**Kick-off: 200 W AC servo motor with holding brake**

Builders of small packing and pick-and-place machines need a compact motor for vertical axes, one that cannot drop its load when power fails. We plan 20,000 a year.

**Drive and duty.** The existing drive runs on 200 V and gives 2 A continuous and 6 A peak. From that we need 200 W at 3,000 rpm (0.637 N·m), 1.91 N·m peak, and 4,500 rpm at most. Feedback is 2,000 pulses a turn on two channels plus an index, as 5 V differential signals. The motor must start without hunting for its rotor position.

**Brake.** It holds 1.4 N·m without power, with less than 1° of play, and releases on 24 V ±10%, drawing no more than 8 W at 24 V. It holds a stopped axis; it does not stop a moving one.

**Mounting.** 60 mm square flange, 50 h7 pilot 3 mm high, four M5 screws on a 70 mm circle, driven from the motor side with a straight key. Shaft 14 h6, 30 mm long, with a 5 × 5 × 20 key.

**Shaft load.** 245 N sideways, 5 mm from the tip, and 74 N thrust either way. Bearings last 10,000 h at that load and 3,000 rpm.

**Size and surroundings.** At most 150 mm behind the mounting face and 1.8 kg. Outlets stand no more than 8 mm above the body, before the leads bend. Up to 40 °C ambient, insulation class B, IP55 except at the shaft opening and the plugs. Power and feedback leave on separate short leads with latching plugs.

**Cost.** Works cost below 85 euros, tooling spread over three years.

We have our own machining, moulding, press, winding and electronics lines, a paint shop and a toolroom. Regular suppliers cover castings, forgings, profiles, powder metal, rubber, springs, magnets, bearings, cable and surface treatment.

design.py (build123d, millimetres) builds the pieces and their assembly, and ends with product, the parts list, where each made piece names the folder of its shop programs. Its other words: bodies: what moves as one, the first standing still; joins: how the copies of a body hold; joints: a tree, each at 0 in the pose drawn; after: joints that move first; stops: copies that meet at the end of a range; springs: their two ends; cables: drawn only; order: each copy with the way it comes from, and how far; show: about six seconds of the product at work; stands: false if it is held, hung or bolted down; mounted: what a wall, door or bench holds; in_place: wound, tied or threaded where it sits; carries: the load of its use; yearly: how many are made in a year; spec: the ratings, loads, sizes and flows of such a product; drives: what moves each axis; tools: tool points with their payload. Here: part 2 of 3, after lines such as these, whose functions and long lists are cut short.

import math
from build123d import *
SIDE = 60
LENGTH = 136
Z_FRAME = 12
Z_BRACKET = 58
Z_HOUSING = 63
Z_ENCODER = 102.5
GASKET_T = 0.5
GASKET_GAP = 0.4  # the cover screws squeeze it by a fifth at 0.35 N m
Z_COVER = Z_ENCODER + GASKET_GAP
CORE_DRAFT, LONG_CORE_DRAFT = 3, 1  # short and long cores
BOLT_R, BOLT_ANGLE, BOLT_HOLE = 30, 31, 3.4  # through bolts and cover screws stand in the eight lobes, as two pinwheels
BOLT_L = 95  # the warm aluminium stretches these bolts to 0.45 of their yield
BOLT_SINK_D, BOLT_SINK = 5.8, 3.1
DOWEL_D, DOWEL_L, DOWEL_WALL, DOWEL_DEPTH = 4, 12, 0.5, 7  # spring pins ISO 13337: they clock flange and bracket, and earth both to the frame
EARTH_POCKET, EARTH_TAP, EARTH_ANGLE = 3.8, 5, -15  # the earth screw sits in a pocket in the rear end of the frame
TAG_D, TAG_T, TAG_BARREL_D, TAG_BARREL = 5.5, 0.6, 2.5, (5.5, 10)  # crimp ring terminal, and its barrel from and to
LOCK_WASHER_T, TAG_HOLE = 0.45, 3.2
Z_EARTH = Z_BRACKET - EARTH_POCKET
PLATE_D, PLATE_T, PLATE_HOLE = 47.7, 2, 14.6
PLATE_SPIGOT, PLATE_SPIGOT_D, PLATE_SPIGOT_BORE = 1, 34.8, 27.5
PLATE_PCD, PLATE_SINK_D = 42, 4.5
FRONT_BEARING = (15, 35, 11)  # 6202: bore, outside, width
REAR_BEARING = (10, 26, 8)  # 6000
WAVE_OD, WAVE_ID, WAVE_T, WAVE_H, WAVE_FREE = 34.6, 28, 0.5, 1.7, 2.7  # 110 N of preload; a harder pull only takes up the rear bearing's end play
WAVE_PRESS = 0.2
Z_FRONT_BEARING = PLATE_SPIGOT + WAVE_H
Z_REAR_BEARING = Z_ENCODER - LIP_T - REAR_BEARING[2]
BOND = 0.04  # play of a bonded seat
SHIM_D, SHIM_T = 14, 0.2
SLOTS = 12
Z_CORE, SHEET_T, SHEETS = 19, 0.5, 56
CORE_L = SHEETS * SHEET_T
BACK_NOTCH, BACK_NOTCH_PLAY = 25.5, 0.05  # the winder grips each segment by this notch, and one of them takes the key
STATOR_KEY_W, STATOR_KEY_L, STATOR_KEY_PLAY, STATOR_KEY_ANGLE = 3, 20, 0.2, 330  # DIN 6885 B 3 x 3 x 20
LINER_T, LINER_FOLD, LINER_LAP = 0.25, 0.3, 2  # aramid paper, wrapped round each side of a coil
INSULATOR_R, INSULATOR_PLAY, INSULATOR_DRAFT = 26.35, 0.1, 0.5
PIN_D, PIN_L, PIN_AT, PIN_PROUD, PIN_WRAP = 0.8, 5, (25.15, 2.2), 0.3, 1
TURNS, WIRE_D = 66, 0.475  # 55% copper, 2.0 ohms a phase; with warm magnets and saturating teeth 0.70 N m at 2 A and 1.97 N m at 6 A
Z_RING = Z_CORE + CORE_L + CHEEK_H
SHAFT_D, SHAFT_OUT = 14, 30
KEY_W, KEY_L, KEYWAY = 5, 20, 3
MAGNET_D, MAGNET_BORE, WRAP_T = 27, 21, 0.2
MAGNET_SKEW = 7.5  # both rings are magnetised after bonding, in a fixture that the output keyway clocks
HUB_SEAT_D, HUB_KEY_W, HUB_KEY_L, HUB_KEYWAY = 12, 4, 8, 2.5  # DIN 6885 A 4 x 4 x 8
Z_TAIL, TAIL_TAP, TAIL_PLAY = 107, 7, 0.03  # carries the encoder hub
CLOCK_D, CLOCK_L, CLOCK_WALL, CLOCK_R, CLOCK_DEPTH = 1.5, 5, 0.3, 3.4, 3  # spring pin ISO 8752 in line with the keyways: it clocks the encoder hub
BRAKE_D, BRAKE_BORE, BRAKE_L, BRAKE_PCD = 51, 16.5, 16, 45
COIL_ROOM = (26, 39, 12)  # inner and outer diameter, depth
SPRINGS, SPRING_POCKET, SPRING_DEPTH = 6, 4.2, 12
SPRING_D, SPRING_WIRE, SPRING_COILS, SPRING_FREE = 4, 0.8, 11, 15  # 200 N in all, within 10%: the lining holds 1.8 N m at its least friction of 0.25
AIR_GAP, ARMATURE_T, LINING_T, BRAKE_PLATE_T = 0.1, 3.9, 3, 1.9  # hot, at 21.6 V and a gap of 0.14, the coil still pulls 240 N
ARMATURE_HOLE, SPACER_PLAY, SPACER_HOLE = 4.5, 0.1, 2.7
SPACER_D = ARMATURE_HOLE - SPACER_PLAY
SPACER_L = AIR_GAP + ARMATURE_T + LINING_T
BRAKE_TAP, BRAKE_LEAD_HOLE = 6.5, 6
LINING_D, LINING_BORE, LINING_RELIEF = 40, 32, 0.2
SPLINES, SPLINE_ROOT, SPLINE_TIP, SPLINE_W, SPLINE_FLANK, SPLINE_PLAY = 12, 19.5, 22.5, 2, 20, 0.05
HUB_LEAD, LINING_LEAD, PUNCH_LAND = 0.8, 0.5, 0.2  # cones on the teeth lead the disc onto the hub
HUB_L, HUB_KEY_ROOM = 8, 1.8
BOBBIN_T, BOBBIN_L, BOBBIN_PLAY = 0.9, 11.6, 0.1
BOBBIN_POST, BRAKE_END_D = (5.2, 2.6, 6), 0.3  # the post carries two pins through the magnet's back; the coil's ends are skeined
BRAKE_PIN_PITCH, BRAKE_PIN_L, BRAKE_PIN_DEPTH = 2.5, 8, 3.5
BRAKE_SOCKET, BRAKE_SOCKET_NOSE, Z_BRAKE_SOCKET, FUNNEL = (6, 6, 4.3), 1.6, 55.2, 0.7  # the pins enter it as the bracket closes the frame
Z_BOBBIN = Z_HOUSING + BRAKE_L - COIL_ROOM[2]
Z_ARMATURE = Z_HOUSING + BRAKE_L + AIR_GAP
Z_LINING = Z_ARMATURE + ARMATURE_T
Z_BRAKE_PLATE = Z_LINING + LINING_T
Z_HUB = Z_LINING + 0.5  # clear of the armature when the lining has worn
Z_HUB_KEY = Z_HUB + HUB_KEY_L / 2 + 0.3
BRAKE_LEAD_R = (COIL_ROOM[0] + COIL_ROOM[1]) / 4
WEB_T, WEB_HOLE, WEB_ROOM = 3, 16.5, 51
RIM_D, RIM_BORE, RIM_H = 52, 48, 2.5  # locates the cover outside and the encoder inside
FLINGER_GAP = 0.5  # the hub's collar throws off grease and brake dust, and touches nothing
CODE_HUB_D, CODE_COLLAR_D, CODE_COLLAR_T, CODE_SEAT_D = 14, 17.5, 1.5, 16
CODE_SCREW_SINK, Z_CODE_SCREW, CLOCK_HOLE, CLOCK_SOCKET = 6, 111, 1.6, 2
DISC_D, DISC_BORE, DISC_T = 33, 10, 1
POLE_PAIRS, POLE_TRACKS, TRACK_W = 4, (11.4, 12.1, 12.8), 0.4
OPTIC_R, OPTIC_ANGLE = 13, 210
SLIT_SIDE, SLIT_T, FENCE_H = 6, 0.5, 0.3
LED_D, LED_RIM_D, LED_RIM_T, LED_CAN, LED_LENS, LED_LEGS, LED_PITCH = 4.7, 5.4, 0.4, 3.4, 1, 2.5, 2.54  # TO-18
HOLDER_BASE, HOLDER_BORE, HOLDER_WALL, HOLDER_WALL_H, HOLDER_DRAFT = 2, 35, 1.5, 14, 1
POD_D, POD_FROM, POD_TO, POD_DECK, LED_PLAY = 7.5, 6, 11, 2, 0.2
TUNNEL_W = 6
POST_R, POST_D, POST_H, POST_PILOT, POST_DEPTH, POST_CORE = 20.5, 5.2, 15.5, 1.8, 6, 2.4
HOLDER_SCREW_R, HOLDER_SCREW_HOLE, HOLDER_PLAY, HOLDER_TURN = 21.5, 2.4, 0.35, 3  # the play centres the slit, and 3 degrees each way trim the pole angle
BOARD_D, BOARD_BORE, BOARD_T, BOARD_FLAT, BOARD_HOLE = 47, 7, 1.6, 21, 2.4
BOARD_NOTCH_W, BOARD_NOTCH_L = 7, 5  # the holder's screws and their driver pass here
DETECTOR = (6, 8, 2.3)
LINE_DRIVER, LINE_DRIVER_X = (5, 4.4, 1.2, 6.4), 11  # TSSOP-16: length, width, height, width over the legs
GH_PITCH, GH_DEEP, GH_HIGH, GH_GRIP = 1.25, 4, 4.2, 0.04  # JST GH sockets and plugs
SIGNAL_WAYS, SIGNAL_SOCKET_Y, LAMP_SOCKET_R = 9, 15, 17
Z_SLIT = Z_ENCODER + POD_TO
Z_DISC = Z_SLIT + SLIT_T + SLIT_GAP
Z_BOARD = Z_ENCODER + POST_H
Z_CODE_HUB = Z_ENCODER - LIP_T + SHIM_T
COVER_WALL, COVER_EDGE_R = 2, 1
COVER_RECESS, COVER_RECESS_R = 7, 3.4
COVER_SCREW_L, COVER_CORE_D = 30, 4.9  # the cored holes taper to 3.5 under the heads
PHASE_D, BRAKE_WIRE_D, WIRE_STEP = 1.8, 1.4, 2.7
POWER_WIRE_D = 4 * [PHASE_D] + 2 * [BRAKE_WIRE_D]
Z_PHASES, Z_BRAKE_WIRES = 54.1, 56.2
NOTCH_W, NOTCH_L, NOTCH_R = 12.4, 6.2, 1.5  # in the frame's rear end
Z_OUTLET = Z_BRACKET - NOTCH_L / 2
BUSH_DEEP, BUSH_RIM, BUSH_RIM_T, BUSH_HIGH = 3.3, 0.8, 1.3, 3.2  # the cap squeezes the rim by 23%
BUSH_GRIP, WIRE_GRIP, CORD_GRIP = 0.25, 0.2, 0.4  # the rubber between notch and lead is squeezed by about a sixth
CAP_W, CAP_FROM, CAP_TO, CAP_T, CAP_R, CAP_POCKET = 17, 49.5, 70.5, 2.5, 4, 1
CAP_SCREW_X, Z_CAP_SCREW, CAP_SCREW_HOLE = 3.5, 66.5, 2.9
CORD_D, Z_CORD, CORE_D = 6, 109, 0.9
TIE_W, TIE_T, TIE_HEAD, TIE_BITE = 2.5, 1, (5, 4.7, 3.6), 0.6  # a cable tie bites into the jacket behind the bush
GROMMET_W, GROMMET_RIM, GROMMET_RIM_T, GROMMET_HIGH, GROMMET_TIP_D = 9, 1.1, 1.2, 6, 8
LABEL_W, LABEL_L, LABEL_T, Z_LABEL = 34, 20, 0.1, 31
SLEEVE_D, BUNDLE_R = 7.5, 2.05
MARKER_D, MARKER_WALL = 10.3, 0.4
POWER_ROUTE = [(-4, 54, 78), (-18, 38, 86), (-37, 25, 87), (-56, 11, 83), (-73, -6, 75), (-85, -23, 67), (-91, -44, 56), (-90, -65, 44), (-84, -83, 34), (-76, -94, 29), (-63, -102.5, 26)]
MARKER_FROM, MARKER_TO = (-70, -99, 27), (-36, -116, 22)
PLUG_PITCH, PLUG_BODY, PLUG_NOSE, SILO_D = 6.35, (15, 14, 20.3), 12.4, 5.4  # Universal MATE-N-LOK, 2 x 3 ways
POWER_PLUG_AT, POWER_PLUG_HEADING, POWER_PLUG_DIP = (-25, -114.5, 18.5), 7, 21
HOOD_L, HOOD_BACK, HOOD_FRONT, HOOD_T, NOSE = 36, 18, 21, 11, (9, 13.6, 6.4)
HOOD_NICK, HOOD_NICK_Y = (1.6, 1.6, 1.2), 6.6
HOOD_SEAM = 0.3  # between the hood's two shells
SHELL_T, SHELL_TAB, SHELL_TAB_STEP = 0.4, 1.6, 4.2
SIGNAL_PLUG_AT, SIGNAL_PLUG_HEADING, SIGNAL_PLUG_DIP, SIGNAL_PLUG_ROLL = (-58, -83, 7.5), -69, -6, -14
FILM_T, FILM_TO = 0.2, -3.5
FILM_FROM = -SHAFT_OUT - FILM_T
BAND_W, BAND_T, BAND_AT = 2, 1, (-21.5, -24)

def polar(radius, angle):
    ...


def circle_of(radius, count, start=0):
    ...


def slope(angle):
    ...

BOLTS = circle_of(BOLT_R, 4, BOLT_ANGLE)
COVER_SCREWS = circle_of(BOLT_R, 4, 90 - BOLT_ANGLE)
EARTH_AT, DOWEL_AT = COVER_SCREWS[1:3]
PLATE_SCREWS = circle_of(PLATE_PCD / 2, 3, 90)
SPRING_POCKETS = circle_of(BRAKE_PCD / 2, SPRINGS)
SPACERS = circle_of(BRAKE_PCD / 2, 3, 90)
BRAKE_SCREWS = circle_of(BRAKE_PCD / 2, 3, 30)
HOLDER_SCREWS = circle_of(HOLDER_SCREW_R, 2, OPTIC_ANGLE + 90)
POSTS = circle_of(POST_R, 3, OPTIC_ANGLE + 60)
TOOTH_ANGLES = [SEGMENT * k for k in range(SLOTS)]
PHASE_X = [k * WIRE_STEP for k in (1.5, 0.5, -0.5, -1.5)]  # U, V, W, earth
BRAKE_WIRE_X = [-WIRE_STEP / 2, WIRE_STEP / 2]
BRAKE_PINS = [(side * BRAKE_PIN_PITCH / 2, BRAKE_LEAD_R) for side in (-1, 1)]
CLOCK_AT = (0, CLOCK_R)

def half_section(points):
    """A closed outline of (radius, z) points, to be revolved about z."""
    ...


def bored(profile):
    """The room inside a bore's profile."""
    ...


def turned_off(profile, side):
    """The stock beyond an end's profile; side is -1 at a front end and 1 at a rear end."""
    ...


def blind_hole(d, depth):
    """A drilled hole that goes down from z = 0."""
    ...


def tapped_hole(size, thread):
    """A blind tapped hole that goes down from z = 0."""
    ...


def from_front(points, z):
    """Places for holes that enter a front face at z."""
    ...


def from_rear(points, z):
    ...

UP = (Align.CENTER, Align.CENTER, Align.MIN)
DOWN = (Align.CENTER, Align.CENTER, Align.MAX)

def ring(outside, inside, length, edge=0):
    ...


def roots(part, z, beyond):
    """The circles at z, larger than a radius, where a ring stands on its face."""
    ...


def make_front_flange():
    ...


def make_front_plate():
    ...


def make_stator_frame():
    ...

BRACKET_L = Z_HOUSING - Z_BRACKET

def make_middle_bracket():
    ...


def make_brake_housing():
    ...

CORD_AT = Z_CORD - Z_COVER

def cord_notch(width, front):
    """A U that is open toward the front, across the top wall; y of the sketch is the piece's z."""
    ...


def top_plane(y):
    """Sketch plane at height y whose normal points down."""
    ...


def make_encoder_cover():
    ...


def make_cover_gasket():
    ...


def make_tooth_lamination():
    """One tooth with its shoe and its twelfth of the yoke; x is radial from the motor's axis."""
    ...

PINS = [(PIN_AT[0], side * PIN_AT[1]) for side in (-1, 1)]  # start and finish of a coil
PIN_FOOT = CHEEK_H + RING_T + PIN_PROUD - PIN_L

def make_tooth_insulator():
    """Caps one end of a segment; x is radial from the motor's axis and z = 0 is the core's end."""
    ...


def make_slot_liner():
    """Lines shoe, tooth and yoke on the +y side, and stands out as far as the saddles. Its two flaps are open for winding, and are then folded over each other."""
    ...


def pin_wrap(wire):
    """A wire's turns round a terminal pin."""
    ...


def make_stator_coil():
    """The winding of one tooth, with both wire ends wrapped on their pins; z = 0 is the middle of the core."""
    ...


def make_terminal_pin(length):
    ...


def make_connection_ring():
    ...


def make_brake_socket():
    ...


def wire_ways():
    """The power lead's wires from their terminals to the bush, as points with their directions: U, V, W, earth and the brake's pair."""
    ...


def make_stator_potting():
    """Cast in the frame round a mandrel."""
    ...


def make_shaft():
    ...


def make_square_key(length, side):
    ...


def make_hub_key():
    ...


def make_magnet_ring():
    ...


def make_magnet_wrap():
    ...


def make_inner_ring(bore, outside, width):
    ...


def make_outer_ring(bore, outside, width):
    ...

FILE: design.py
def make_wave_washer():
    wave, turns = (WAVE_H + WAVE_PRESS - WAVE_T) / 2, [math.radians(10 * k) for k in range(36)]
    rims = [Edge.make_spline([(d / 2 * math.cos(a), d / 2 * math.sin(a), wave + wave * math.cos(3 * a)) for a in turns], periodic=True) for d in (WAVE_ID, WAVE_OD)]
    with BuildPart() as washer:
        extrude(Face.make_surface_from_curves(*rims), amount=WAVE_T, dir=(0, 0, 1))
    return washer.part


# ================================================================ brake
def magnet_compact(stock=0):
    """The brake's magnet body as pressed; stock is left on both faces for grinding."""
    inner, outer, floor = COIL_ROOM[0] / 2, COIL_ROOM[1] / 2, BRAKE_L - COIL_ROOM[2]
    bore, rim, top = BRAKE_BORE / 2, BRAKE_D / 2, BRAKE_L + stock
    with BuildPart() as body:
        revolve(half_section([(bore, -stock), (rim - 0.5 + stock, -stock), (rim - 0.2, 0.3), (rim, 0.3), (rim, top), (outer, top), (outer, floor), (inner, floor), (inner, top), (bore, top)]), Axis.Z)
    return body.part


def make_brake_magnet():
    with BuildPart() as body:
        add(magnet_compact())
        with Locations(*from_rear(SPRING_POCKETS, BRAKE_L)):
            Cylinder(SPRING_POCKET / 2, SPRING_DEPTH, align=DOWN, mode=Mode.SUBTRACT)
        with Locations(*from_rear(SPACERS, BRAKE_L), *from_front(BRAKE_SCREWS, 0)):
            add(tapped_hole(2.5, BRAKE_TAP), mode=Mode.SUBTRACT)
        with Locations((0, BRAKE_LEAD_R)):
            Cylinder(BRAKE_LEAD_HOLE / 2, BRAKE_L, align=UP, mode=Mode.SUBTRACT)
    return body.part


BOBBIN_IN, BOBBIN_OUT = COIL_ROOM[0] / 2 + BOBBIN_PLAY, COIL_ROOM[1] / 2 - BOBBIN_PLAY
BOBBIN_TUBE, BOBBIN_ROOT = BOBBIN_IN + BOBBIN_T + 0.1, BOBBIN_T + 0.15  # tube and cheeks are thicker by their draft
BOBBIN_WINDING = [(BOBBIN_OUT, BOBBIN_T), (BOBBIN_TUBE, BOBBIN_ROOT), (BOBBIN_TUBE, BOBBIN_L - BOBBIN_ROOT), (BOBBIN_OUT, BOBBIN_L - BOBBIN_T)]


BRAKE_END_Y = BRAKE_LEAD_R + BOBBIN_POST[1] / 2 + BRAKE_END_D  # the coil's ends run down beside the post


def bobbin_lead_notch():
    with BuildPart() as notch:
        with BuildSketch():
            with Locations((0, BOBBIN_OUT)):
                RectangleRounded(BOBBIN_POST[0], 2 * (BOBBIN_OUT - BRAKE_END_Y) + BRAKE_END_D, 0.5)
        extrude(amount=1)
    return notch.part


def make_brake_bobbin():
    wide, thick, long = BOBBIN_POST
    with BuildPart() as bobbin:
        revolve(half_section([(BOBBIN_IN + 0.1, 0), (BOBBIN_OUT, 0), *BOBBIN_WINDING, (BOBBIN_OUT, BOBBIN_L), (BOBBIN_IN + 0.1, BOBBIN_L), (BOBBIN_IN, BOBBIN_L / 2)]), Axis.Z)
        add(bobbin_lead_notch(), mode=Mode.SUBTRACT)
        with BuildSketch():
            with Locations((0, BRAKE_LEAD_R)):
                SlotOverall(wide, thick)
        extrude(amount=-long, taper=INSULATOR_DRAFT)
        with Locations(*from_front(BRAKE_PINS, -long)):
            Cylinder((PIN_D + BOND) / 2, BRAKE_PIN_DEPTH, align=DOWN, mode=Mode.SUBTRACT)
    return bobbin.part


def make_brake_coil():
    """1,190 turns of 0.18 mm wire: 83 ohms. Both ends are wrapped on the post's pins."""
    wraps = -BOBBIN_POST[2] - PIN_WRAP
    with BuildPart() as coil:
        revolve(half_section(BOBBIN_WINDING), Axis.Z)
        for x, y in BRAKE_PINS:
            with Locations((x, y, wraps)):
                add(pin_wrap(BRAKE_END_D))
            with BuildLine() as line:
                FilletPolyline((x, BRAKE_END_Y, 2 * BOBBIN_T), (x, BRAKE_END_Y, wraps + PIN_WRAP / 2), (x, y + (PIN_D + BRAKE_END_D) / 2, wraps + PIN_WRAP / 2), radius=0.5)
            with BuildSketch(Plane((x, BRAKE_END_Y, 2 * BOBBIN_T))):
                Circle(BRAKE_END_D / 2)
            sweep(path=line.line)
    return coil.part


def make_brake_spring():
    return ring(SPRING_D, SPRING_D - 2 * SPRING_WIRE, SPRING_DEPTH + AIR_GAP)


def make_armature():
    with BuildPart() as armature:
        with BuildSketch():
            Circle(BRAKE_D / 2)
            Circle(BRAKE_BORE / 2, mode=Mode.SUBTRACT)
            with Locations(*SPACERS):  # the spacers take its torque
                Circle(ARMATURE_HOLE / 2, mode=Mode.SUBTRACT)
        extrude(amount=ARMATURE_T)
    return armature.part


def spline_outline(play=0):
    """Twelve straight-sided teeth."""
    tip, foot = SPLINE_TIP / 2 + play, SPLINE_ROOT / 2 - 1
    narrow = SPLINE_W / 2 + play * (1 / math.cos(math.radians(SPLINE_FLANK)) - slope(SPLINE_FLANK))
    wide = narrow + (tip - foot) * slope(SPLINE_FLANK)
    with BuildSketch() as outline:
        Circle(SPLINE_ROOT / 2 + play)
        with PolarLocations(0, SPLINES):
            Polygon((foot, -wide), (tip, -narrow), (tip, narrow), (foot, wide), align=None)
        fillet(outline.vertices(), 0.3)
    return outline.sketch


def make_friction_disc(stock=0):
    """stock is left on both faces of the pressing, since the disc's thickness sets the air gap."""
    with BuildPart() as disc:
        with BuildSketch(Plane.XY.offset(-stock)):
            Circle(LINING_D / 2)
            add(spline_outline(SPLINE_PLAY), mode=Mode.SUBTRACT)
        extrude(amount=LINING_T + 2 * stock)
        revolve(bored([(LINING_BORE / 2 + stock, -stock), (LINING_BORE / 2 - LINING_RELIEF, LINING_RELIEF)]), Axis.Z, mode=Mode.SUBTRACT)  # only the outer band rubs
        revolve(bored([(SPLINE_TIP / 2 + 2 * PUNCH_LAND, LINING_RELIEF), (SPLINE_ROOT / 2 - PUNCH_LAND, LINING_RELIEF + LINING_LEAD)]), Axis.Z, mode=Mode.SUBTRACT)
    return disc.part


def make_brake_plate():
    with BuildPart() as plate:
        with BuildSketch():
            Circle(BRAKE_D / 2)
            Circle(LINING_BORE / 2, mode=Mode.SUBTRACT)
            with Locations(*SPACERS):
                Circle(SPACER_HOLE / 2, mode=Mode.SUBTRACT)
        extrude(amount=BRAKE_PLATE_T)
    return plate.part


def make_brake_spacer():
    return ring(SPACER_D, SPACER_HOLE, SPACER_L)


def hub_keyway():
    with BuildSketch() as keyway:
        Rectangle(HUB_KEY_W + 0.03, HUB_SEAT_D / 2 + HUB_KEY_ROOM, align=(Align.CENTER, Align.MIN))
    return keyway.sketch


def hub_compact(stock=0):
    """The hub as pressed, with the cone on the rear end of its teeth; stock is left in the bore."""
    tip = SPLINE_TIP / 2
    with BuildPart() as hub:
        with BuildSketch():
            add(spline_outline())
            Circle(HUB_SEAT_D / 2 - stock, mode=Mode.SUBTRACT)
            add(hub_keyway(), mode=Mode.SUBTRACT)
        extrude(amount=HUB_L)
        revolve(turned_off([(tip + 1, HUB_L - HUB_LEAD), (tip - PUNCH_LAND, HUB_L - HUB_LEAD), (SPLINE_ROOT / 2 + PUNCH_LAND, HUB_L)], 1), Axis.Z, mode=Mode.SUBTRACT)
    return hub.part


def make_brake_hub():
    with BuildPart() as hub:
        add(hub_compact())
        revolve(bored([(HUB_SEAT_D / 2 + 0.3, 0), (HUB_SEAT_D / 2, 0.3)]), Axis.Z, mode=Mode.SUBTRACT)
    return hub.part


# ================================================================ encoder
CODE_HUB_L = Z_DISC + DISC_T - Z_CODE_HUB
COLLAR_AT, DISC_AT = Z_ENCODER + FLINGER_GAP - Z_CODE_HUB, Z_DISC - Z_CODE_HUB
CODE_HUB_SOCKET = Z_TAIL + 0.5 - Z_CODE_HUB
CODE_HUB_NOSE = [(CODE_HUB_D / 2 - 0.3, 0), (CODE_HUB_D / 2, 0.3), (CODE_HUB_D / 2, COLLAR_AT), (CODE_COLLAR_D / 2, COLLAR_AT)]
CODE_HUB_BODY = [(CODE_COLLAR_D / 2, COLLAR_AT + CODE_COLLAR_T), (CODE_SEAT_D / 2, COLLAR_AT + CODE_COLLAR_T), (CODE_SEAT_D / 2, DISC_AT), ((DISC_BORE - 0.1) / 2, DISC_AT),
                 ((DISC_BORE - 0.1) / 2, CODE_HUB_L - 0.3), ((DISC_BORE - 0.1) / 2 - 0.3, CODE_HUB_L)]
CODE_HUB_BORE = [(REAR_BEARING[0] / 2 + 0.3, 0), (REAR_BEARING[0] / 2, 0.3), (REAR_BEARING[0] / 2, CODE_HUB_SOCKET), (BOLT_HOLE / 2, CODE_HUB_SOCKET)]


def make_encoder_hub():
    with BuildPart() as hub:
        revolve(bored(CODE_HUB_NOSE + CODE_HUB_BODY), Axis.Z)
        revolve(bored(CODE_HUB_BORE), Axis.Z, mode=Mode.SUBTRACT)
        with Locations((0, 0, CODE_HUB_L)):
            CounterBoreHole(BOLT_HOLE / 2, CODE_SCREW_SINK / 2, Z_DISC + DISC_T - Z_CODE_SCREW)
        with Locations(*from_front([CLOCK_AT], CODE_HUB_SOCKET)):
            add(blind_hole(CLOCK_HOLE, CLOCK_SOCKET), mode=Mode.SUBTRACT)
    return hub.part


def make_code_disc():
    with BuildPart() as disc:
        add(ring(DISC_D, DISC_BORE, DISC_T, 0.2))
        period = 360 / POLE_PAIRS
        for k, radius in enumerate(POLE_TRACKS):
            for pair in range(POLE_PAIRS):
                window = half_section([(radius, 0), (radius + TRACK_W, 0), (radius + TRACK_W, 0.1), (radius, 0.1)])
                revolve(window.rotate(Axis.Z, period * (pair + k / 3)), Axis.Z, period / 2, mode=Mode.SUBTRACT)
    return disc.part


def make_fixed_slit():
    with BuildPart() as slit:
        Box(SLIT_SIDE, SLIT_SIDE, SLIT_T, align=UP)
    return slit.part


def make_encoder_led():
    """The top of its rim lies on z = 0."""
    with BuildPart() as led:
        Cylinder(LED_RIM_D / 2, LED_RIM_T, align=DOWN)
        Cylinder(LED_D / 2, LED_CAN + LED_LENS, align=UP)
        fillet(led.edges().sort_by(Axis.Z)[-1], LED_LENS)
        with GridLocations(0, LED_PITCH, 1, 2):
            Cylinder(0.25, LED_RIM_T + LED_LEGS, align=DOWN)
    return led.part


HOLDER_POSTS = circle_of(POST_R, 3, 60)
HOLDER_OUT = HOLDER_BORE / 2 + HOLDER_WALL


def holder_front_room():
    """What the mould's front half forms: the room under the lamp's deck, the tunnel for its leads and the cores of the posts."""
    with BuildPart() as room:
        lean = slope(HOLDER_DRAFT)
        revolve(bored([(HOLDER_BORE / 2 + POD_FROM * lean, 0), (HOLDER_BORE / 2, POD_FROM)]), Axis.Z)
        with BuildSketch():
            with Locations((HOLDER_OUT + 1, 0)):
                Rectangle(2 * TUNNEL_W, TUNNEL_W)
        extrude(amount=POD_FROM, taper=CORE_DRAFT)
        with BuildSketch():
            with Locations(*HOLDER_POSTS):
                Circle(POST_CORE / 2)
        extrude(amount=POST_H - POST_DEPTH - 1.5, taper=HOLDER_DRAFT)
    return room.part


def holder_moulding():
    """The lamp's pod lies on +x, as moulded."""
    lean, inner, pod, lamp = slope(HOLDER_DRAFT), HOLDER_BORE / 2, POD_TO + FENCE_H - POD_FROM, (LED_D + LED_PLAY) / 2
    with BuildPart() as holder:
        rim = (RIM_BORE - HOLDER_PLAY) / 2
        revolve(half_section([(inner, 0), (rim, 0), (rim, HOLDER_BASE), (HOLDER_OUT, HOLDER_BASE), (HOLDER_OUT - (HOLDER_WALL_H - HOLDER_BASE) * lean, HOLDER_WALL_H),
                              (inner + (HOLDER_WALL_H - POD_FROM) * lean, HOLDER_WALL_H), (inner, POD_FROM)]), Axis.Z)
        fillet(min(roots(holder, HOLDER_BASE, inner), key=lambda edge: edge.radius), 0.3)
        with BuildSketch(Plane.XY.offset(HOLDER_BASE)):
            with Locations(*HOLDER_POSTS):
                Circle(POST_D / 2)
        extrude(amount=POST_H - HOLDER_BASE, taper=HOLDER_DRAFT)
        with BuildSketch(Plane.XY.offset(POD_FROM)):  # deck from the wall to the pod
            with Locations(((OPTIC_R + inner + 0.5) / 2, 0)):
                Rectangle(inner + 0.5 - OPTIC_R, TUNNEL_W)
        extrude(amount=POD_DECK, taper=HOLDER_DRAFT)
        with BuildSketch(Plane.XY.offset(POD_FROM)):
            with Locations((OPTIC_R, 0)):
                Circle(POD_D / 2)
        extrude(amount=pod, taper=HOLDER_DRAFT)
        add(holder_front_room(), mode=Mode.SUBTRACT)
        with Locations((OPTIC_R, 0, POD_FROM)):
            Cone(lamp, lamp + pod * lean, pod, align=UP, mode=Mode.SUBTRACT)
        with Locations(*from_rear(HOLDER_POSTS, POST_H)):
            Cylinder(POST_PILOT / 2, POST_DEPTH, align=DOWN, mode=Mode.SUBTRACT)
        with BuildSketch():
            for angle in (90, 270):
                SlotArc(Edge.make_circle(HOLDER_SCREW_R, start_angle=angle - HOLDER_TURN, end_angle=angle + HOLDER_TURN), HOLDER_SCREW_HOLE)
        extrude(amount=HOLDER_BASE, mode=Mode.SUBTRACT)
    return holder.part


def make_encoder_holder():
    """The slit's seat is milled, and leaves a fence that sets the slit's radius and squares it."""
    with BuildPart() as holder:
        add(holder_moulding())
        with Locations((OPTIC_R + SLIT_SIDE / 2, 0, POD_TO)):
            Box(POD_D, POD_D, FENCE_H, align=(Align.MAX, Align.CENTER, Align.MIN), mode=Mode.SUBTRACT)
    return holder.part


def board_outline():
    """One flat lets the lead's cores pass, and the other the lamp's wires."""
    with BuildSketch() as outline:
        Circle(BOARD_D / 2)
        for angle in (90, OPTIC_ANGLE):
            with PolarLocations(BOARD_FLAT + BOARD_D / 2, 1, angle):
                Rectangle(BOARD_D, BOARD_D, mode=Mode.SUBTRACT)
        with PolarLocations(BOARD_D / 2, len(HOLDER_SCREWS), OPTIC_ANGLE + 90):
            RectangleRounded(2 * BOARD_NOTCH_L, BOARD_NOTCH_W, 2, mode=Mode.SUBTRACT)
        Circle(BOARD_BORE / 2, mode=Mode.SUBTRACT)
    return outline.sketch


def make_encoder_board():
    with BuildPart() as board:
        extrude(board_outline(), amount=BOARD_T)
        with Locations(*POSTS):
            Cylinder(BOARD_HOLE / 2, BOARD_T, align=UP, mode=Mode.SUBTRACT)
    return board.part


def make_detector():
    with BuildPart() as detector:
        Box(*DETECTOR, align=DOWN)
        with Locations((0, 0, -DETECTOR[2])):
            Box(DETECTOR[0] - 1.5, DETECTOR[1] - 3, 0.2, align=UP, mode=Mode.SUBTRACT)
    return detector.part


def make_line_driver():
    long, wide, high, span = LINE_DRIVER
    with BuildPart() as driver:
        Box(long, wide, high, align=UP)
        with GridLocations(0.65, 0, 8, 1):
            Box(0.22, span, 0.5, align=UP)
    return driver.part


def gh_plug_block(ways, grip=0):
    """The part of a GH plug that enters its socket, with its key; the socket's mouth is at x = 0."""
    with BuildPart() as block:
        with Locations((0, 0, GH_HIGH / 2)):
            Box(2 * (GH_DEEP - 1), (ways + 1) * GH_PITCH + grip, GH_HIGH - 1.6 + grip)
        with Locations((0, 0, GH_HIGH - 0.8)):
            Box(2 * (GH_DEEP - 1), GH_PITCH, 0.4, align=UP)
    return block.part


def make_gh_socket(ways):
    with BuildPart() as socket:
        Box(GH_DEEP, (ways - 1) * GH_PITCH + 4.5, GH_HIGH, align=(Align.MAX, Align.CENTER, Align.MIN))
        add(gh_plug_block(ways), mode=Mode.SUBTRACT)
    return socket.part


def make_gh_plug(ways):
    with BuildPart() as plug:
        add(gh_plug_block(ways, GH_GRIP))
        with Locations(Location((GH_DEEP - 1, 0, GH_HIGH / 2), (0, 90, 0))):
            with GridLocations(0, GH_PITCH, 1, ways):
                Cylinder(CORE_D / 2, 2, align=DOWN, mode=Mode.SUBTRACT)
    return plug.part


# ================================================================ outlets
def bush_wires():
    """Place and diameter of the six wires in the power bush; its y points to the front."""
    return [((x, Z_OUTLET - Z_PHASES), PHASE_D) for x in PHASE_X] + [((x, Z_OUTLET - Z_BRAKE_WIRES), BRAKE_WIRE_D) for x in BRAKE_WIRE_X]


def make_power_bush():
    """z = 0 lies on the frame's top."""
    with BuildPart() as bush:
        with BuildSketch() as plug:
            Rectangle(NOTCH_W + BUSH_GRIP, NOTCH_L + BUSH_GRIP)
            fillet(plug.vertices().group_by(Axis.Y)[-1], NOTCH_R)
        extrude(amount=-BUSH_DEEP)
        with BuildSketch():
            RectangleRounded(NOTCH_W + 2 * BUSH_RIM, NOTCH_L + 2 * BUSH_RIM, NOTCH_R + BUSH_RIM)
        extrude(amount=BUSH_RIM_T)
        with BuildSketch():
            RectangleRounded(NOTCH_W, NOTCH_L, NOTCH_R)
        extrude(amount=BUSH_HIGH)
        for at, d in bush_wires():
            with Locations(at):
                Cylinder((d - WIRE_GRIP) / 2, 2 * BUSH_DEEP, mode=Mode.SUBTRACT)
    return bush.part


def cap_room():
    """Pocket over the bush's rim, and the window for its collar."""
    with BuildPart() as room:
        with BuildSketch():
            RectangleRounded(NOTCH_W + 2 * BUSH_RIM + 0.5, NOTCH_L + 2 * BUSH_RIM + 0.5, NOTCH_R + BUSH_RIM + 0.2)
        extrude(amount=CAP_POCKET, taper=CORE_DRAFT)
        fillet(room.edges().group_by(Axis.Z)[-1], 0.3)
        with BuildSketch(Plane.XY.offset(CAP_POCKET)):
            RectangleRounded(NOTCH_W + 0.2, NOTCH_L + 0.2, NOTCH_R)
        extrude(amount=CAP_T - CAP_POCKET, taper=CORE_DRAFT)
        with Locations(*[(x, Z_OUTLET - Z_CAP_SCREW) for x in (-CAP_SCREW_X, CAP_SCREW_X)]):
            Cylinder(CAP_SCREW_HOLE / 2, CAP_T, align=UP)
    return room.part


def make_outlet_cap():
    """z = 0 lies on the frame's top, and the origin over the bush."""
    with BuildPart() as cap:
        with BuildSketch():
            with Locations((0, Z_OUTLET - (CAP_FROM + CAP_TO) / 2)):
                RectangleRounded(CAP_W, CAP_TO - CAP_FROM, CAP_R)
        extrude(amount=CAP_T, taper=CORE_DRAFT)
        fillet(cap.edges().group_by(Axis.Z)[-1], 0.8)
        add(cap_room(), mode=Mode.SUBTRACT)
    return cap.part


def make_encoder_bush():
    """In the cover's coordinates; its two rims clasp the wall round the notch."""
    top, inner = SIDE / 2, SIDE / 2 - COVER_WALL - 0.1
    with BuildPart() as bush:
        extrude(top_plane(top) * cord_notch(GROMMET_W + BUSH_GRIP, 0), amount=top - inner)
        for y in (top + GROMMET_RIM_T, inner):
            extrude(top_plane(y) * cord_notch(GROMMET_W + 2 * GROMMET_RIM, 0), amount=GROMMET_RIM_T)
        with Locations(Location((0, top, CORD_AT), (-90, 0, 0))):
            Cone(GROMMET_W / 2, GROMMET_TIP_D / 2, GROMMET_HIGH, align=UP)
            Cylinder((CORD_D - CORD_GRIP) / 2, 2 * GROMMET_HIGH, mode=Mode.SUBTRACT)
    return bush.part


def make_cable_tie():
    """Drawn round the encoder lead, which runs along z; its head lies on +x."""
    radius = (CORD_D - TIE_BITE) / 2
    with BuildPart() as tie:
        Cylinder(radius + TIE_T, TIE_W)
        with Locations(Location((radius, 0, 0), (0, 90, 0))):
            Box(TIE_HEAD[1], TIE_HEAD[0], TIE_HEAD[2], align=UP)
        Cylinder(radius, TIE_W, mode=Mode.SUBTRACT)
    return tie.part


def make_label():
    with BuildPart() as label:
        with BuildSketch():
            RectangleRounded(LABEL_W, LABEL_L, 1)
        extrude(amount=LABEL_T)
    return label.part


# ================================================================ leads, plugs and shipping wrap
MARKER_WAY = (Vector(MARKER_TO) - Vector(MARKER_FROM)).normalized()
PLUG_WAYS = [(side * PLUG_PITCH / 2, row * PLUG_PITCH) for side in (-1, 1) for row in (-1, 0, 1)]  # pins 1 to 6, as y and z
PIN_FROM, PIN_TO = 6, 25


def make_marker_sleeve():
    return ring(MARKER_D, MARKER_D - 2 * MARKER_WALL, (Vector(MARKER_TO) - Vector(MARKER_FROM)).length)


def make_power_plug():
    """The wires enter at x = 0."""
    long, wide, high = PLUG_BODY
    with BuildPart() as plug:
        with BuildSketch(Plane.YZ):
            RectangleRounded(wide, high, 0.8)
        extrude(amount=long)
        with BuildSketch(Plane.YZ):  # ledge for a strain relief
            RectangleRounded(wide + 2, high + 2.5, 0.8)
        extrude(amount=2)
        with BuildSketch(Plane.YZ.offset(long)):
            with Locations(*PLUG_WAYS[1:]):
                Circle(SILO_D / 2)
            with Locations(PLUG_WAYS[0]):  # pin 1 keys the plug
                RectangleRounded(SILO_D, SILO_D, 1.2)
        extrude(amount=PLUG_NOSE)
        for start, end, d in ((0, PIN_FROM, 3.6), (PIN_FROM, long, 2.1), (long, long + PLUG_NOSE, 4.2)):
            with BuildSketch(Plane.YZ.offset(start)):
                with Locations(*PLUG_WAYS):
                    Circle(d / 2)
            extrude(amount=end - start, mode=Mode.SUBTRACT)
        for side in (-1, 1):  # a latch rocks on its web on each long face
            with BuildSketch():
                arm = [(12, 0), (14, 0), (14, 1.6), (22, 1.6), (24, 2.2), (24, 2.8), (12, 2.8), (5, 4.4), (5, 3.2), (12, 1.6)]
                Polygon(*[(x, side * (wide / 2 + y)) for x, y in arm[::side]], align=None)
            extrude(amount=4.5, both=True)
            with Locations((19, side * (wide / 2 + 2.2), 0)):
                Box(5, 2, 4.5, mode=Mode.SUBTRACT)
    return plug.part


def make_plug_pin():
    with BuildPart() as pin:
        Cylinder(2.1 / 2, PIN_TO - PIN_FROM, align=UP)
        fillet(pin.edges().sort_by(Axis.Z)[-1], 0.9)
    return pin.part


def nose_outline(inset, x):
    with BuildSketch(Plane.YZ.offset(x)) as outline:
        Rectangle(NOSE[1] - 2 * inset, NOSE[2] - 2 * inset)
        chamfer(outline.vertices().group_by(Axis.X)[-1], 1.5 - inset / 2)
    return outline.sketch


def make_signal_hood():
    """The lead enters at x = 0."""
    with BuildPart() as hood:
        with BuildSketch() as plan:
            Polygon((0, -HOOD_BACK / 2), (HOOD_L / 2, -HOOD_FRONT / 2), (HOOD_L, -HOOD_FRONT / 2), (HOOD_L, HOOD_FRONT / 2), (HOOD_L / 2, HOOD_FRONT / 2), (0, HOOD_BACK / 2), align=None)
        extrude(amount=HOOD_T / 2, both=True)
        chamfer(hood.edges().group_by(Axis.Z)[0] + hood.edges().group_by(Axis.Z)[-1], 0.6)
        for side in (-1, 1):
            with Locations((HOOD_L + 2, side * (HOOD_FRONT / 2 - 1), 0)):  # latch hooks
                Box(4, 1.6, 4)
            for x, slot in ((14, 4.5), (25, 2.5)):  # catches of the two hood shells
                with Locations((x, side * (HOOD_FRONT / 2 - 0.6), HOOD_T / 2)):
                    Box(slot, 2.4, 6, mode=Mode.SUBTRACT)
            with Locations((0, side * HOOD_NICK_Y, HOOD_T / 2)):  # nicks in the rear edge
                Box(2 * HOOD_NICK[0], HOOD_NICK[1], 2 * HOOD_NICK[2], mode=Mode.SUBTRACT)
        with BuildSketch():  # seam between the shells
            add(plan.sketch)
            offset(amount=-HOOD_SEAM, mode=Mode.SUBTRACT)
        extrude(amount=HOOD_SEAM / 2, both=True, mode=Mode.SUBTRACT)
        with Locations(Location((0, 0, 0), (0, 90, 0))):
            Cylinder(CORD_D / 2, 8, align=UP, mode=Mode.SUBTRACT)
    return hood.part


def shell_tabs():
    """Three tabs of the shell, folded over the insert's face."""
    with BuildPart() as tabs:
        with Locations((HOOD_L + NOSE[0], 0, NOSE[2] / 2)):
            with GridLocations(0, SHELL_TAB_STEP, 1, 3):
                Box(SHELL_T, SHELL_TAB, SHELL_TAB, align=(Align.MAX, Align.CENTER, Align.MAX))
    return tabs.part


def make_signal_shell():
    with BuildPart() as shell:
        extrude(nose_outline(0, HOOD_L), amount=NOSE[0])
        extrude(nose_outline(SHELL_T, HOOD_L), amount=NOSE[0], mode=Mode.SUBTRACT)
        with Locations((HOOD_L + 3.5, 0, NOSE[2] / 2)):
            Box(2, 1.5, 1, mode=Mode.SUBTRACT)
        add(shell_tabs())
    return shell.part


def make_signal_insert():
    with BuildPart() as insert:
        extrude(nose_outline(SHELL_T, HOOD_L), amount=NOSE[0])
        with Locations((HOOD_L + NOSE[0], 0, 0)):
            Box(NOSE[0], NOSE[1] - 4, 1.8, mode=Mode.SUBTRACT)
        add(shell_tabs(), mode=Mode.SUBTRACT)
    return insert.part


def wrap_outline(z, grow):
    """Taut round the shaft and its key."""
    radius, corner = SHAFT_D / 2, (KEY_W / 2, SHAFT_D / 2 - KEYWAY + KEY_W)
    touch = polar(radius, math.degrees(math.atan2(corner[1], corner[0]) - math.acos(radius / math.hypot(*corner))))
    with BuildSketch(Plane.XY.offset(z)) as outline:
        Circle(radius)
        Polygon(touch, corner, (-corner[0], corner[1]), (-touch[0], touch[1]), align=None)
        if grow:
            offset(amount=grow)
    return outline.sketch


def make_shaft_wrap():
    with BuildPart() as wrap:
        extrude(wrap_outline(FILM_FROM, FILM_T), amount=FILM_TO - FILM_FROM)
        extrude(wrap_outline(FILM_FROM + FILM_T, 0), amount=FILM_TO - FILM_FROM, mode=Mode.SUBTRACT)
    return wrap.part


def make_wrap_band():
    with BuildPart() as band:
        extrude(wrap_outline(0, FILM_T + BAND_T), amount=BAND_W)
        extrude(wrap_outline(0, FILM_T), amount=BAND_W, mode=Mode.SUBTRACT)
    return band.part


# ================================================================ fasteners
def shank(d, length):
    with BuildPart() as part:
        Cylinder(d / 2, length, align=DOWN)
        chamfer(part.edges().sort_by(Axis.Z)[0], 0.12 * d)
    return part.part


def make_cap_screw(d, length):
    """ISO 4762."""
    head, key = {2.5: (4.5, 2), 3: (5.5, 2.5)}[d]
    with BuildPart() as screw:
        Cylinder(head / 2, d, align=UP)
        chamfer(screw.edges().sort_by(Axis.Z)[-1], 0.08 * d)
        with BuildSketch(Plane.XY.offset(d)):
            RegularPolygon(key / 2, 6, major_radius=False)
        extrude(amount=-0.55 * d, mode=Mode.SUBTRACT)
        add(shank(d, length))
    return screw.part

def make_pan_screw(d, length):
    """ISO 7045, and the pan head tapping screw."""
    head, high = {2: (4, 1.6), 2.2: (4.2, 1.8), 2.5: (5, 2.1), 3: (5.6, 2.4)}[d]
    with BuildPart() as screw:
        Cylinder(head / 2, high, align=UP)
        fillet(screw.edges().sort_by(Axis.Z)[-1], 0.55 * high)
        with BuildSketch(Plane.XY.offset(high)):
            Rectangle(0.5 * head, 0.2 * d)
            Rectangle(0.2 * d, 0.5 * head)
        extrude(amount=-0.6 * high, mode=Mode.SUBTRACT)
        add(shank(d, length))
    return screw.part


def make_plate_screw():
    """ISO 10642 M2 x 6."""
    with BuildPart() as screw:
        Cone(1, PLATE_SINK_D / 2, PLATE_SINK_D / 2 - 1, align=DOWN)
        add(shank(2, 6))
        with BuildSketch():
            RegularPolygon(1.3 / 2, 6, major_radius=False)
        extrude(amount=-0.9, mode=Mode.SUBTRACT)
    return screw.part


def make_spring_pin(d, length, wall):
    """Slotted, as fitted in its hole."""
    with BuildPart() as pin:
        Cylinder(d / 2, length, align=UP)
        chamfer(pin.edges().filter_by(GeomType.CIRCLE), wall / 2)
        Cylinder(d / 2 - wall, length, align=UP, mode=Mode.SUBTRACT)
        Box(0.12 * d, d, length, align=(Align.CENTER, Align.MAX, Align.MIN), mode=Mode.SUBTRACT)
    return pin.part


def make_earth_tag():
    start, end = TAG_BARREL
    with BuildPart() as tag:
        with BuildSketch():
            Circle(TAG_D / 2)
            Rectangle(start + TAG_T, TAG_BARREL_D - TAG_T, align=(Align.MIN, Align.CENTER))
            Circle(TAG_HOLE / 2, mode=Mode.SUBTRACT)
        extrude(amount=TAG_T)
        with BuildSketch(Plane.YZ.offset(start)):
            with Locations((0, TAG_BARREL_D / 2)):
                Circle(TAG_BARREL_D / 2)
                Circle(TAG_BARREL_D / 2 - TAG_T, mode=Mode.SUBTRACT)
        extrude(amount=end - start)
    return tag.part


# ================================================================ places
MOTOR = Location(Plane(origin=(0, 0, SIDE / 2), x_dir=(-1, 0, 0), z_dir=(0, 1, 0)))
POWER_PLUG = Pos(POWER_PLUG_AT) * Rot(0, 0, POWER_PLUG_HEADING) * Rot(0, POWER_PLUG_DIP, 0)
SIGNAL_PLUG = Pos(SIGNAL_PLUG_AT) * Rot(0, 0, SIGNAL_PLUG_HEADING) * Rot(0, SIGNAL_PLUG_DIP, 0) * Rot(SIGNAL_PLUG_ROLL, 0, 0)


def at(z, xy=(0, 0), turn=0):
    return MOTOR * Pos(*xy, z) * Rot(0, 0, turn)


def facing_front(z, xy=(0, 0), turn=0):
    return at(z, xy, turn) * Rot(180, 0, 0)


def on_top(z, x=0, y=SIDE / 2):
    """z of the piece points up, and its y to the front."""
    return MOTOR * Location((x, y, z), (-90, 0, 0))


SIGNAL_SOCKET = at(Z_BOARD + BOARD_T, (0, SIGNAL_SOCKET_Y), 90)
LAMP_SOCKET = at(Z_BOARD + BOARD_T, polar(LAMP_SOCKET_R, OPTIC_ANGLE), OPTIC_ANGLE)
LAMP = at(Z_ENCODER + POD_FROM, polar(OPTIC_R, OPTIC_ANGLE), OPTIC_ANGLE)
TIE_Y = SIDE / 2 - COVER_WALL - 0.1 - GROMMET_RIM_T - TIE_HEAD[1] / 2  # its head bears on the bush

if __name__ == "__main__":
    tooth, insulator, liner, coil = make_tooth_lamination(), make_tooth_insulator(), make_slot_liner(), make_stator_coil()
    terminal, brake_pin, dowel = make_terminal_pin(PIN_L), make_terminal_pin(BRAKE_PIN_L), make_spring_pin(DOWEL_D, DOWEL_L, DOWEL_WALL)
    magnet, spring, spacer, pin, band = make_magnet_ring(), make_brake_spring(), make_brake_spacer(), make_plug_pin(), make_wrap_band()
    plate_screw, bolt, brake_screw, spacer_screw = make_plate_screw(), make_cap_screw(3, BOLT_L), make_cap_screw(2.5, 8), make_pan_screw(2.5, 14)
    holder_screw, board_screw, cover_screw, cap_screw = make_pan_screw(2, 6), make_pan_screw(2.2, 6.5), make_pan_screw(3, COVER_SCREW_L), make_pan_screw(2.5, 6)
    layers = [Z_CORE + k * SHEET_T for k in range(SHEETS)]
    assembly = Compound(children=[
        at(0) * make_front_flange(),  # Front flange
        at(0) * make_front_plate(),  # Front plate
        *[facing_front(-PLATE_T, xy) * plate_screw for xy in PLATE_SCREWS],  # Plate screw
        at(Z_FRAME) * make_stator_frame(),  # Stator frame
        at(Z_BRACKET) * make_middle_bracket(),  # Middle bracket
        at(Z_HOUSING) * make_brake_housing(),  # Brake housing
        *[at(z - DOWEL_L / 2, DOWEL_AT) * dowel for z in (Z_FRAME, Z_BRACKET + BRACKET_L / 2)],  # Dowel
        *[at(Z_ENCODER - BOLT_SINK, xy) * bolt for xy in BOLTS],  # Through bolt
        at(Z_ENCODER - (GASKET_T - GASKET_GAP) / 2) * make_cover_gasket(),  # Cover gasket
        at(Z_COVER) * make_encoder_cover(),  # Encoder cover
        *[at(LENGTH - COVER_RECESS, xy) * cover_screw for xy in COVER_SCREWS],  # Cover screw
        *[at(z, turn=angle) * tooth for angle in TOOTH_ANGLES for z in layers],  # Tooth lamination
        *[facing_front(Z_CORE, turn=angle) * insulator for angle in TOOTH_ANGLES],  # Tooth insulator
        *[at(Z_CORE + CORE_L, turn=angle) * insulator for angle in TOOTH_ANGLES],  # Tooth insulator
        *[at(Z_CORE + CORE_L, turn=angle) * Pos(*xy, PIN_FOOT) * terminal for angle in TOOTH_ANGLES for xy in PINS],  # Terminal pin
        *[side(Z_CORE + CORE_L / 2, turn=angle) * liner for angle in TOOTH_ANGLES for side in (at, facing_front)],  # Slot liner
        *[at(Z_CORE + CORE_L / 2, turn=angle) * coil for angle in TOOTH_ANGLES],  # Stator coil
        at(Z_CORE + CORE_L / 2, polar(BACK_NOTCH, STATOR_KEY_ANGLE), STATOR_KEY_ANGLE) * Rot(0, 90, 0) * make_square_key(STATOR_KEY_L, STATOR_KEY_W),  # Stator key
        at(Z_RING) * make_connection_ring(),  # Connection ring
        at(Z_BRAKE_SOCKET) * make_brake_socket(),  # Brake socket
        at(0) * make_stator_potting(),  # Stator potting
        at(0) * make_shaft(),  # Shaft
        on_top(-SHAFT_OUT + KEY_L / 2, y=SHAFT_D / 2 - KEYWAY) * Rot(0, 0, 90) * make_square_key(KEY_L, KEY_W),  # Output key
        on_top(Z_HUB_KEY, y=HUB_SEAT_D / 2 - HUB_KEYWAY) * Rot(0, 0, 90) * make_hub_key(),  # Hub key
        *[at(Z_CORE + k * CORE_L / 2, turn=k * MAGNET_SKEW) * magnet for k in range(2)],  # Magnet ring
        at(Z_CORE) * make_magnet_wrap(),  # Magnet wrap
        at(PLATE_SPIGOT - WAVE_PRESS) * make_wave_washer(),  # Wave washer
        at(Z_FRONT_BEARING) * make_inner_ring(*FRONT_BEARING),  # Front bearing inner ring
        at(Z_FRONT_BEARING) * make_outer_ring(*FRONT_BEARING),  # Front bearing outer ring
        at(Z_REAR_BEARING) * make_inner_ring(*REAR_BEARING),  # Rear bearing inner ring
        at(Z_REAR_BEARING) * make_outer_ring(*REAR_BEARING),  # Rear bearing outer ring
        at(Z_HOUSING) * make_brake_magnet(),  # Brake magnet
        *[facing_front(Z_HOUSING - WEB_T, xy) * brake_screw for xy in BRAKE_SCREWS],  # Brake screw
        at(Z_BOBBIN) * make_brake_bobbin(),  # Brake bobbin
        *[facing_front(Z_BOBBIN - BOBBIN_POST[2] + BRAKE_PIN_DEPTH, xy) * brake_pin for xy in BRAKE_PINS],  # Brake pin
        at(Z_BOBBIN) * make_brake_coil(),  # Brake coil
        *[at(Z_HOUSING + BRAKE_L - SPRING_DEPTH, xy) * spring for xy in SPRING_POCKETS],  # Brake spring
        *[at(Z_HOUSING + BRAKE_L, xy) * spacer for xy in SPACERS],  # Brake spacer
        at(Z_ARMATURE) * make_armature(),  # Armature
        at(Z_LINING) * make_friction_disc(),  # Friction disc
        at(Z_BRAKE_PLATE) * make_brake_plate(),  # Brake plate
        *[at(Z_BRAKE_PLATE + BRAKE_PLATE_T, xy) * spacer_screw for xy in SPACERS],  # Spacer screw
        at(Z_HUB) * make_brake_hub(),  # Brake hub
        at(Z_EARTH + LOCK_WASHER_T, EARTH_AT, EARTH_ANGLE) * make_earth_tag(),  # Earth tag
        at(Z_EARTH, EARTH_AT) * ring(TAG_D, TAG_HOLE, LOCK_WASHER_T),  # Earth lock washer
        at(Z_EARTH + LOCK_WASHER_T + TAG_T, EARTH_AT) * make_pan_screw(3, 5),  # Earth screw
        at(Z_TAIL - CLOCK_DEPTH, CLOCK_AT) * make_spring_pin(CLOCK_D, CLOCK_L, CLOCK_WALL),  # Clock pin
        at(Z_CODE_HUB - SHIM_T) * ring(SHIM_D, REAR_BEARING[0] + 0.1, SHIM_T),  # Hub shim
        at(Z_CODE_HUB) * make_encoder_hub(),  # Encoder hub
        at(Z_CODE_SCREW) * make_cap_screw(3, 10),  # Hub screw
        at(Z_DISC) * make_code_disc(),  # Code disc
        at(Z_ENCODER, turn=OPTIC_ANGLE) * make_encoder_holder(),  # Encoder holder
        *[at(Z_ENCODER + HOLDER_BASE, xy) * holder_screw for xy in HOLDER_SCREWS],  # Holder screw
        LAMP * make_encoder_led(),  # Encoder LED
        at(Z_SLIT, polar(OPTIC_R, OPTIC_ANGLE), OPTIC_ANGLE) * make_fixed_slit(),  # Fixed slit
        at(Z_BOARD) * make_encoder_board(),  # Encoder board
        *[at(Z_BOARD + BOARD_T, xy) * board_screw for xy in POSTS],  # Board screw
        at(Z_BOARD, polar(OPTIC_R, OPTIC_ANGLE), OPTIC_ANGLE) * make_detector(),  # Photodiode array
        at(Z_BOARD + BOARD_T, (LINE_DRIVER_X, 0)) * make_line_driver(),  # Line driver
        SIGNAL_SOCKET * make_gh_socket(SIGNAL_WAYS),  # Signal socket
        SIGNAL_SOCKET * make_gh_plug(SIGNAL_WAYS),  # Signal board plug
        LAMP_SOCKET * make_gh_socket(2),  # LED socket
        LAMP_SOCKET * make_gh_plug(2),  # LED plug
        on_top(Z_OUTLET) * make_power_bush(),  # Power bush
        on_top(Z_OUTLET) * make_outlet_cap(),  # Outlet cap
        *[on_top(Z_CAP_SCREW, x, SIDE / 2 + CAP_T) * cap_screw for x in (-CAP_SCREW_X, CAP_SCREW_X)],  # Cap screw
        at(Z_COVER) * make_encoder_bush(),  # Encoder bush
        on_top(Z_CORD, y=TIE_Y) * make_cable_tie(),  # Cable tie
        on_top(Z_LABEL) * make_label(),  # Rating label
        Location(Plane(MARKER_FROM, z_dir=MARKER_WAY)) * make_marker_sleeve(),  # Marker sleeve
        POWER_PLUG * make_power_plug(),  # Power plug
        *[POWER_PLUG * Location((PIN_FROM, y, z), (0, 90, 0)) * pin for y, z in PLUG_WAYS],  # Power plug pin
        SIGNAL_PLUG * make_signal_hood(),  # Encoder plug hood
        SIGNAL_PLUG * make_signal_shell(),  # Encoder plug shell
        SIGNAL_PLUG * make_signal_insert(),  # Encoder plug insert
        at(0) * make_shaft_wrap(),  # Shaft wrap
        *[at(z) * band for z in BAND_AT],  # Wrap band
    ])


# ================================================================ wiring
def point(place, *xyz):
    return (place * Pos(*xyz)).position


def way(place, *xyz):
    return (point(place, *xyz) - place.position).normalized()


def cable(d, finish, route):
    """route: points, or (point, direction); a missing direction runs from the point before to the one after."""
    spots = [step[0] if isinstance(step, tuple) else step for step in route]
    ways = [step[1] if isinstance(step, tuple) else (spots[k + 1] - spots[k - 1]).normalized() for k, step in enumerate(route)]
    return {"d": d, "finish": finish, "through": [["frame", [round(v, 2) for v in p], [round(v, 3) for v in w]] for p, w in zip(spots, ways)]}


UPWARD, REARWARD = Vector(0, 0, 1), Vector(0, 1, 0)
LEGS = [(Vector(end) - Vector(start)).normalized() for start, end in zip(POWER_ROUTE, POWER_ROUTE[1:])]
SPINE = list(zip(map(Vector, POWER_ROUTE), [Vector(-1, -1, 1).normalized(), *[(a + b).normalized() for a, b in zip(LEGS, LEGS[1:])], MARKER_WAY]))


def in_sleeve(angle):
    """A wire's way through both sleeves, at its angle in the bundle."""
    route, along, across = [], UPWARD, Vector(*polar(1, angle), 0)
    for spot, heading in [*SPINE, (Vector(MARKER_TO) - MARKER_WAY * 2, MARKER_WAY)]:
        bend = along.cross(heading)
        if bend.length > 1e-6:
            across = across.rotate(Axis((0, 0, 0), bend), along.get_angle(heading))
        along = heading
        route.append((spot + across * BUNDLE_R, heading))
    return route


def power_wire(pin, finish, angle):
    """From its terminal inside, through the resin, the bush and the sleeves, to its pin of the plug."""
    inside = [(point(MOTOR, *spot), way(MOTOR, *heading)) for spot, heading in wire_ways()[pin - 1]]
    collar = (inside[-1][0] + UPWARD * (BUSH_DEEP + BUSH_HIGH), UPWARD)
    plug = [(point(POWER_PLUG, depth, *PLUG_WAYS[pin - 1]), way(POWER_PLUG, 1, 0, 0)) for depth in (2, PIN_FROM)]
    return cable(POWER_WIRE_D[pin - 1], finish, [*inside, collar, *in_sleeve(angle), *plug])


def signal_core(k):
    """From the end of the lead's jacket to way k of the board's plug."""
    x, z = polar(1.9, 360 * k / (SIGNAL_WAYS - 1)) if k < SIGNAL_WAYS - 1 else (0, 0)
    across, passing = (k - (SIGNAL_WAYS - 1) / 2) * GH_PITCH, BOARD_FLAT + 1.5
    return cable(CORE_D, CORE_COLOURS[k], [(point(MOTOR, x, JACKET_END, Z_CORD + z), -UPWARD), (point(MOTOR, (x - across) / 2, JACKET_END - 2.4, Z_CORD + z + 3), REARWARD),
                                           (point(MOTOR, -across, passing, Z_BOARD), REARWARD), *[(point(SIGNAL_SOCKET, out, across, GH_HIGH / 2), -UPWARD) for out in (GH_DEEP - 0.5, GH_DEEP - 3)]])


def lamp_wire(side, finish):
    outward, passing, low = way(LAMP, 1, 0, 0), BOARD_FLAT + 2.2 - OPTIC_R, -LED_RIM_T - LED_LEGS
    return cable(CORE_D, finish, [(point(LAMP, 0, side * LED_PITCH / 2, low), outward), (point(LAMP, passing - 3.5, side * LED_PITCH / 2, low), outward),
                                  (point(LAMP, passing, side * GH_PITCH / 2, low + 3.5), REARWARD), (point(LAMP, passing, side * GH_PITCH / 2, POST_H - POD_FROM + 0.5), REARWARD),
                                  *[(point(LAMP_SOCKET, out, side * GH_PITCH / 2, GH_HIGH / 2), -outward) for out in (GH_DEEP - 1, GH_DEEP - 3)]])


JACKET_END = TIE_Y - TIE_W / 2 - 0.7
CORE_COLOURS = [f"{colour} plastic" for colour in ("red", "black", "blue", "white", "yellow", "grey", "orange", "brown", "green")]


def copies(name, count):
    return [f"{name}-{k + 1}" for k in range(count)]


def put(names, side, travel):
    """One step; side is -1 from the front, 1 from the rear, or a direction."""
    return {"put": [names] if isinstance(names, str) else names, "from": [0, side, 0] if side in (-1, 1) else list(side), "travel": travel}


def made(folder, material, finish, **more):
    return {"folder": folder, "material": material, "finish": finish, **more}


def bought(name, material, finish, grams, **more):
    return {"bought": name, "material": material, "finish": finish, "grams": grams, **more}


def in_segments(name, count):
    """The copies of a piece, a list for each segment of the stator."""
    names = copies(name, SLOTS * count)
    return [names[k * count:(k + 1) * count] for k in range(SLOTS)]


def wound_segment(k):
    """A segment is stacked, insulated and wound alone, open on all sides. Then it slides along its neighbours' tongues into the ring."""
    across = at(0, turn=TOOTH_ANGLES[k])
    steps = [*[put(name, 1, 2) for name in STACKS[k]], put(INSULATORS[k], -1, 10), put(INSULATORS[SLOTS + k], 1, 10), put(TERMINALS[k], 1, 10),
             *[put(name, way(across, 0, side, 0), 10) for name, side in zip(LINERS[k], (1, -1))], {"put": [COILS[k]], "in_place": "wound"}]
    return [{"group": f"segment {k + 1}", "steps": steps}, put(f"@segment {k + 1}", 1, 45)]


STACKS, LINERS, TERMINALS = in_segments("Tooth lamination", SHEETS), in_segments("Slot liner", 2), in_segments("Terminal pin", 2)
COILS, INSULATORS, BRAKE_TERMINALS = copies("Stator coil", SLOTS), copies("Tooth insulator", 2 * SLOTS), copies("Brake pin", 2)
FRONT_RINGS, REAR_RINGS = ["Front bearing inner ring-1", "Front bearing outer ring-1"], ["Rear bearing inner ring-1", "Rear bearing outer ring-1"]
POWER_PLUG_NAME = "Universal MATE-N-LOK plug, 6 ways with pins, 600 V 15 A"
SIGNAL_PLUG_NAME = "screened latching encoder plug, 8 ways, 30 V 0.5 A"
BLACK, AXIS = "#17171b paint", [0, 1, 0]

product = {
    "name": "AC servo motor 200 W with holding brake",
    "yearly": 20000,
    "pieces": {
        "Front flange": made("front_flange", "aluminium A380", "aluminium"),  # its face and pilot are bare, but its rim is painted black
        "Front plate": made("front_plate", "sintered steel", "blackened steel"),
        "Stator frame": made("stator_frame", "aluminium 6063-T6", BLACK),
        "Middle bracket": made("middle_bracket", "aluminium A380", BLACK),
        "Brake housing": made("brake_housing", "aluminium A380", BLACK),
        "Encoder cover": made("encoder_cover", "aluminium A380", BLACK),
        "Cover gasket": made("cover_gasket", "rubber NBR", "black rubber"),
        "Tooth lamination": made("tooth_lamination", "electrical steel M400-50A", "steel"),
        "Tooth insulator": made("tooth_insulator", "PBT-GF30 V0", "white plastic"),
        "Connection ring": made("connection_ring", "FR4", "green"),
        "Shaft": made("shaft", "steel C45", "bright steel"),
        "Brake magnet": made("brake_magnet", "sintered steel", "blackened steel"),  # a soft-magnetic iron powder without carbon
        "Brake bobbin": made("brake_bobbin", "PA6-GF30 V0", "white plastic"),
        "Brake spring": made("brake_spring", "spring steel", "steel"),
        "Brake spacer": made("brake_spacer", "cold-heading steel C10C", "zinc steel"),
        "Armature": made("armature", "steel DC01", "nickel"),
        "Friction disc": made("friction_disc", "bakelite", "#4a3a2c plastic"),  # a filled phenolic friction compound, friction 0.25 to 0.35
        "Brake plate": made("brake_plate", "steel DC01", "nickel"),
        "Brake hub": made("brake_hub", "sintered steel", "blackened steel"),
        "Encoder hub": made("encoder_hub", "aluminium 6061-T6", "aluminium"),
        "Encoder holder": made("encoder_holder", "PPS-GF40", "dark grey plastic"),
        "Encoder board": made("encoder_board", "FR4", "green"),
        "Power bush": made("power_bush", "silicone", "black rubber"),
        "Outlet cap": made("outlet_cap", "aluminium A380", BLACK),
        "Encoder bush": made("encoder_bush", "rubber NBR", "black rubber"),
        "Stator coil": bought(f"enamelled copper winding wire {WIRE_D} mm, {TURNS} turns, 200 V 2 A", "copper", "copper", 8.3),
        "Slot liner": bought(f"aramid slot paper {LINER_T} mm, class H", "aramid paper", "#efe6c8 plastic", 0.2, flexible=True),
        "Terminal pin": bought(f"round terminal pin {PIN_D} x {PIN_L}, tinned brass", "brass, tinned", "tinned", 0.02),
        "Brake pin": bought(f"round terminal pin {PIN_D} x {BRAKE_PIN_L}, tinned brass", "brass, tinned", "tinned", 0.03),
        "Brake socket": bought("RAST 2.5 insulation-displacement socket, 2 ways, 2 A, 130 C", "PBT", "white plastic", 0.2),
        "Stator potting": bought("filled epoxy potting resin, class F, UL94 V0", "epoxy resin", "#26262a plastic", 22),
        "Stator key": bought(f"square-ended parallel key DIN6885 B {STATOR_KEY_W} x {STATOR_KEY_W} x {STATOR_KEY_L}, steel C45", "steel C45", "bright steel", 1.4),
        "Brake coil": bought("enamelled copper winding wire 0.18 mm, 1190 turns, 24 V 7 W", "copper", "copper", 28),
        "Magnet ring": bought(f"radial ring magnet {MAGNET_D} x {MAGNET_BORE} x {CORE_L / 2:g}, neodymium N42SH, for 8 poles", "neodymium", "nickel", 23.7),
        "Magnet wrap": bought("glass fibre banding tape 0.2 mm", "glass fibre", "#c9b46a plastic", 0.9),
        "Front bearing inner ring": {"bought": "BEARING 6202"},
        "Front bearing outer ring": {"bought": "BEARING 6202"},
        "Rear bearing inner ring": {"bought": "BEARING 6000"},
        "Rear bearing outer ring": {"bought": "BEARING 6000"},
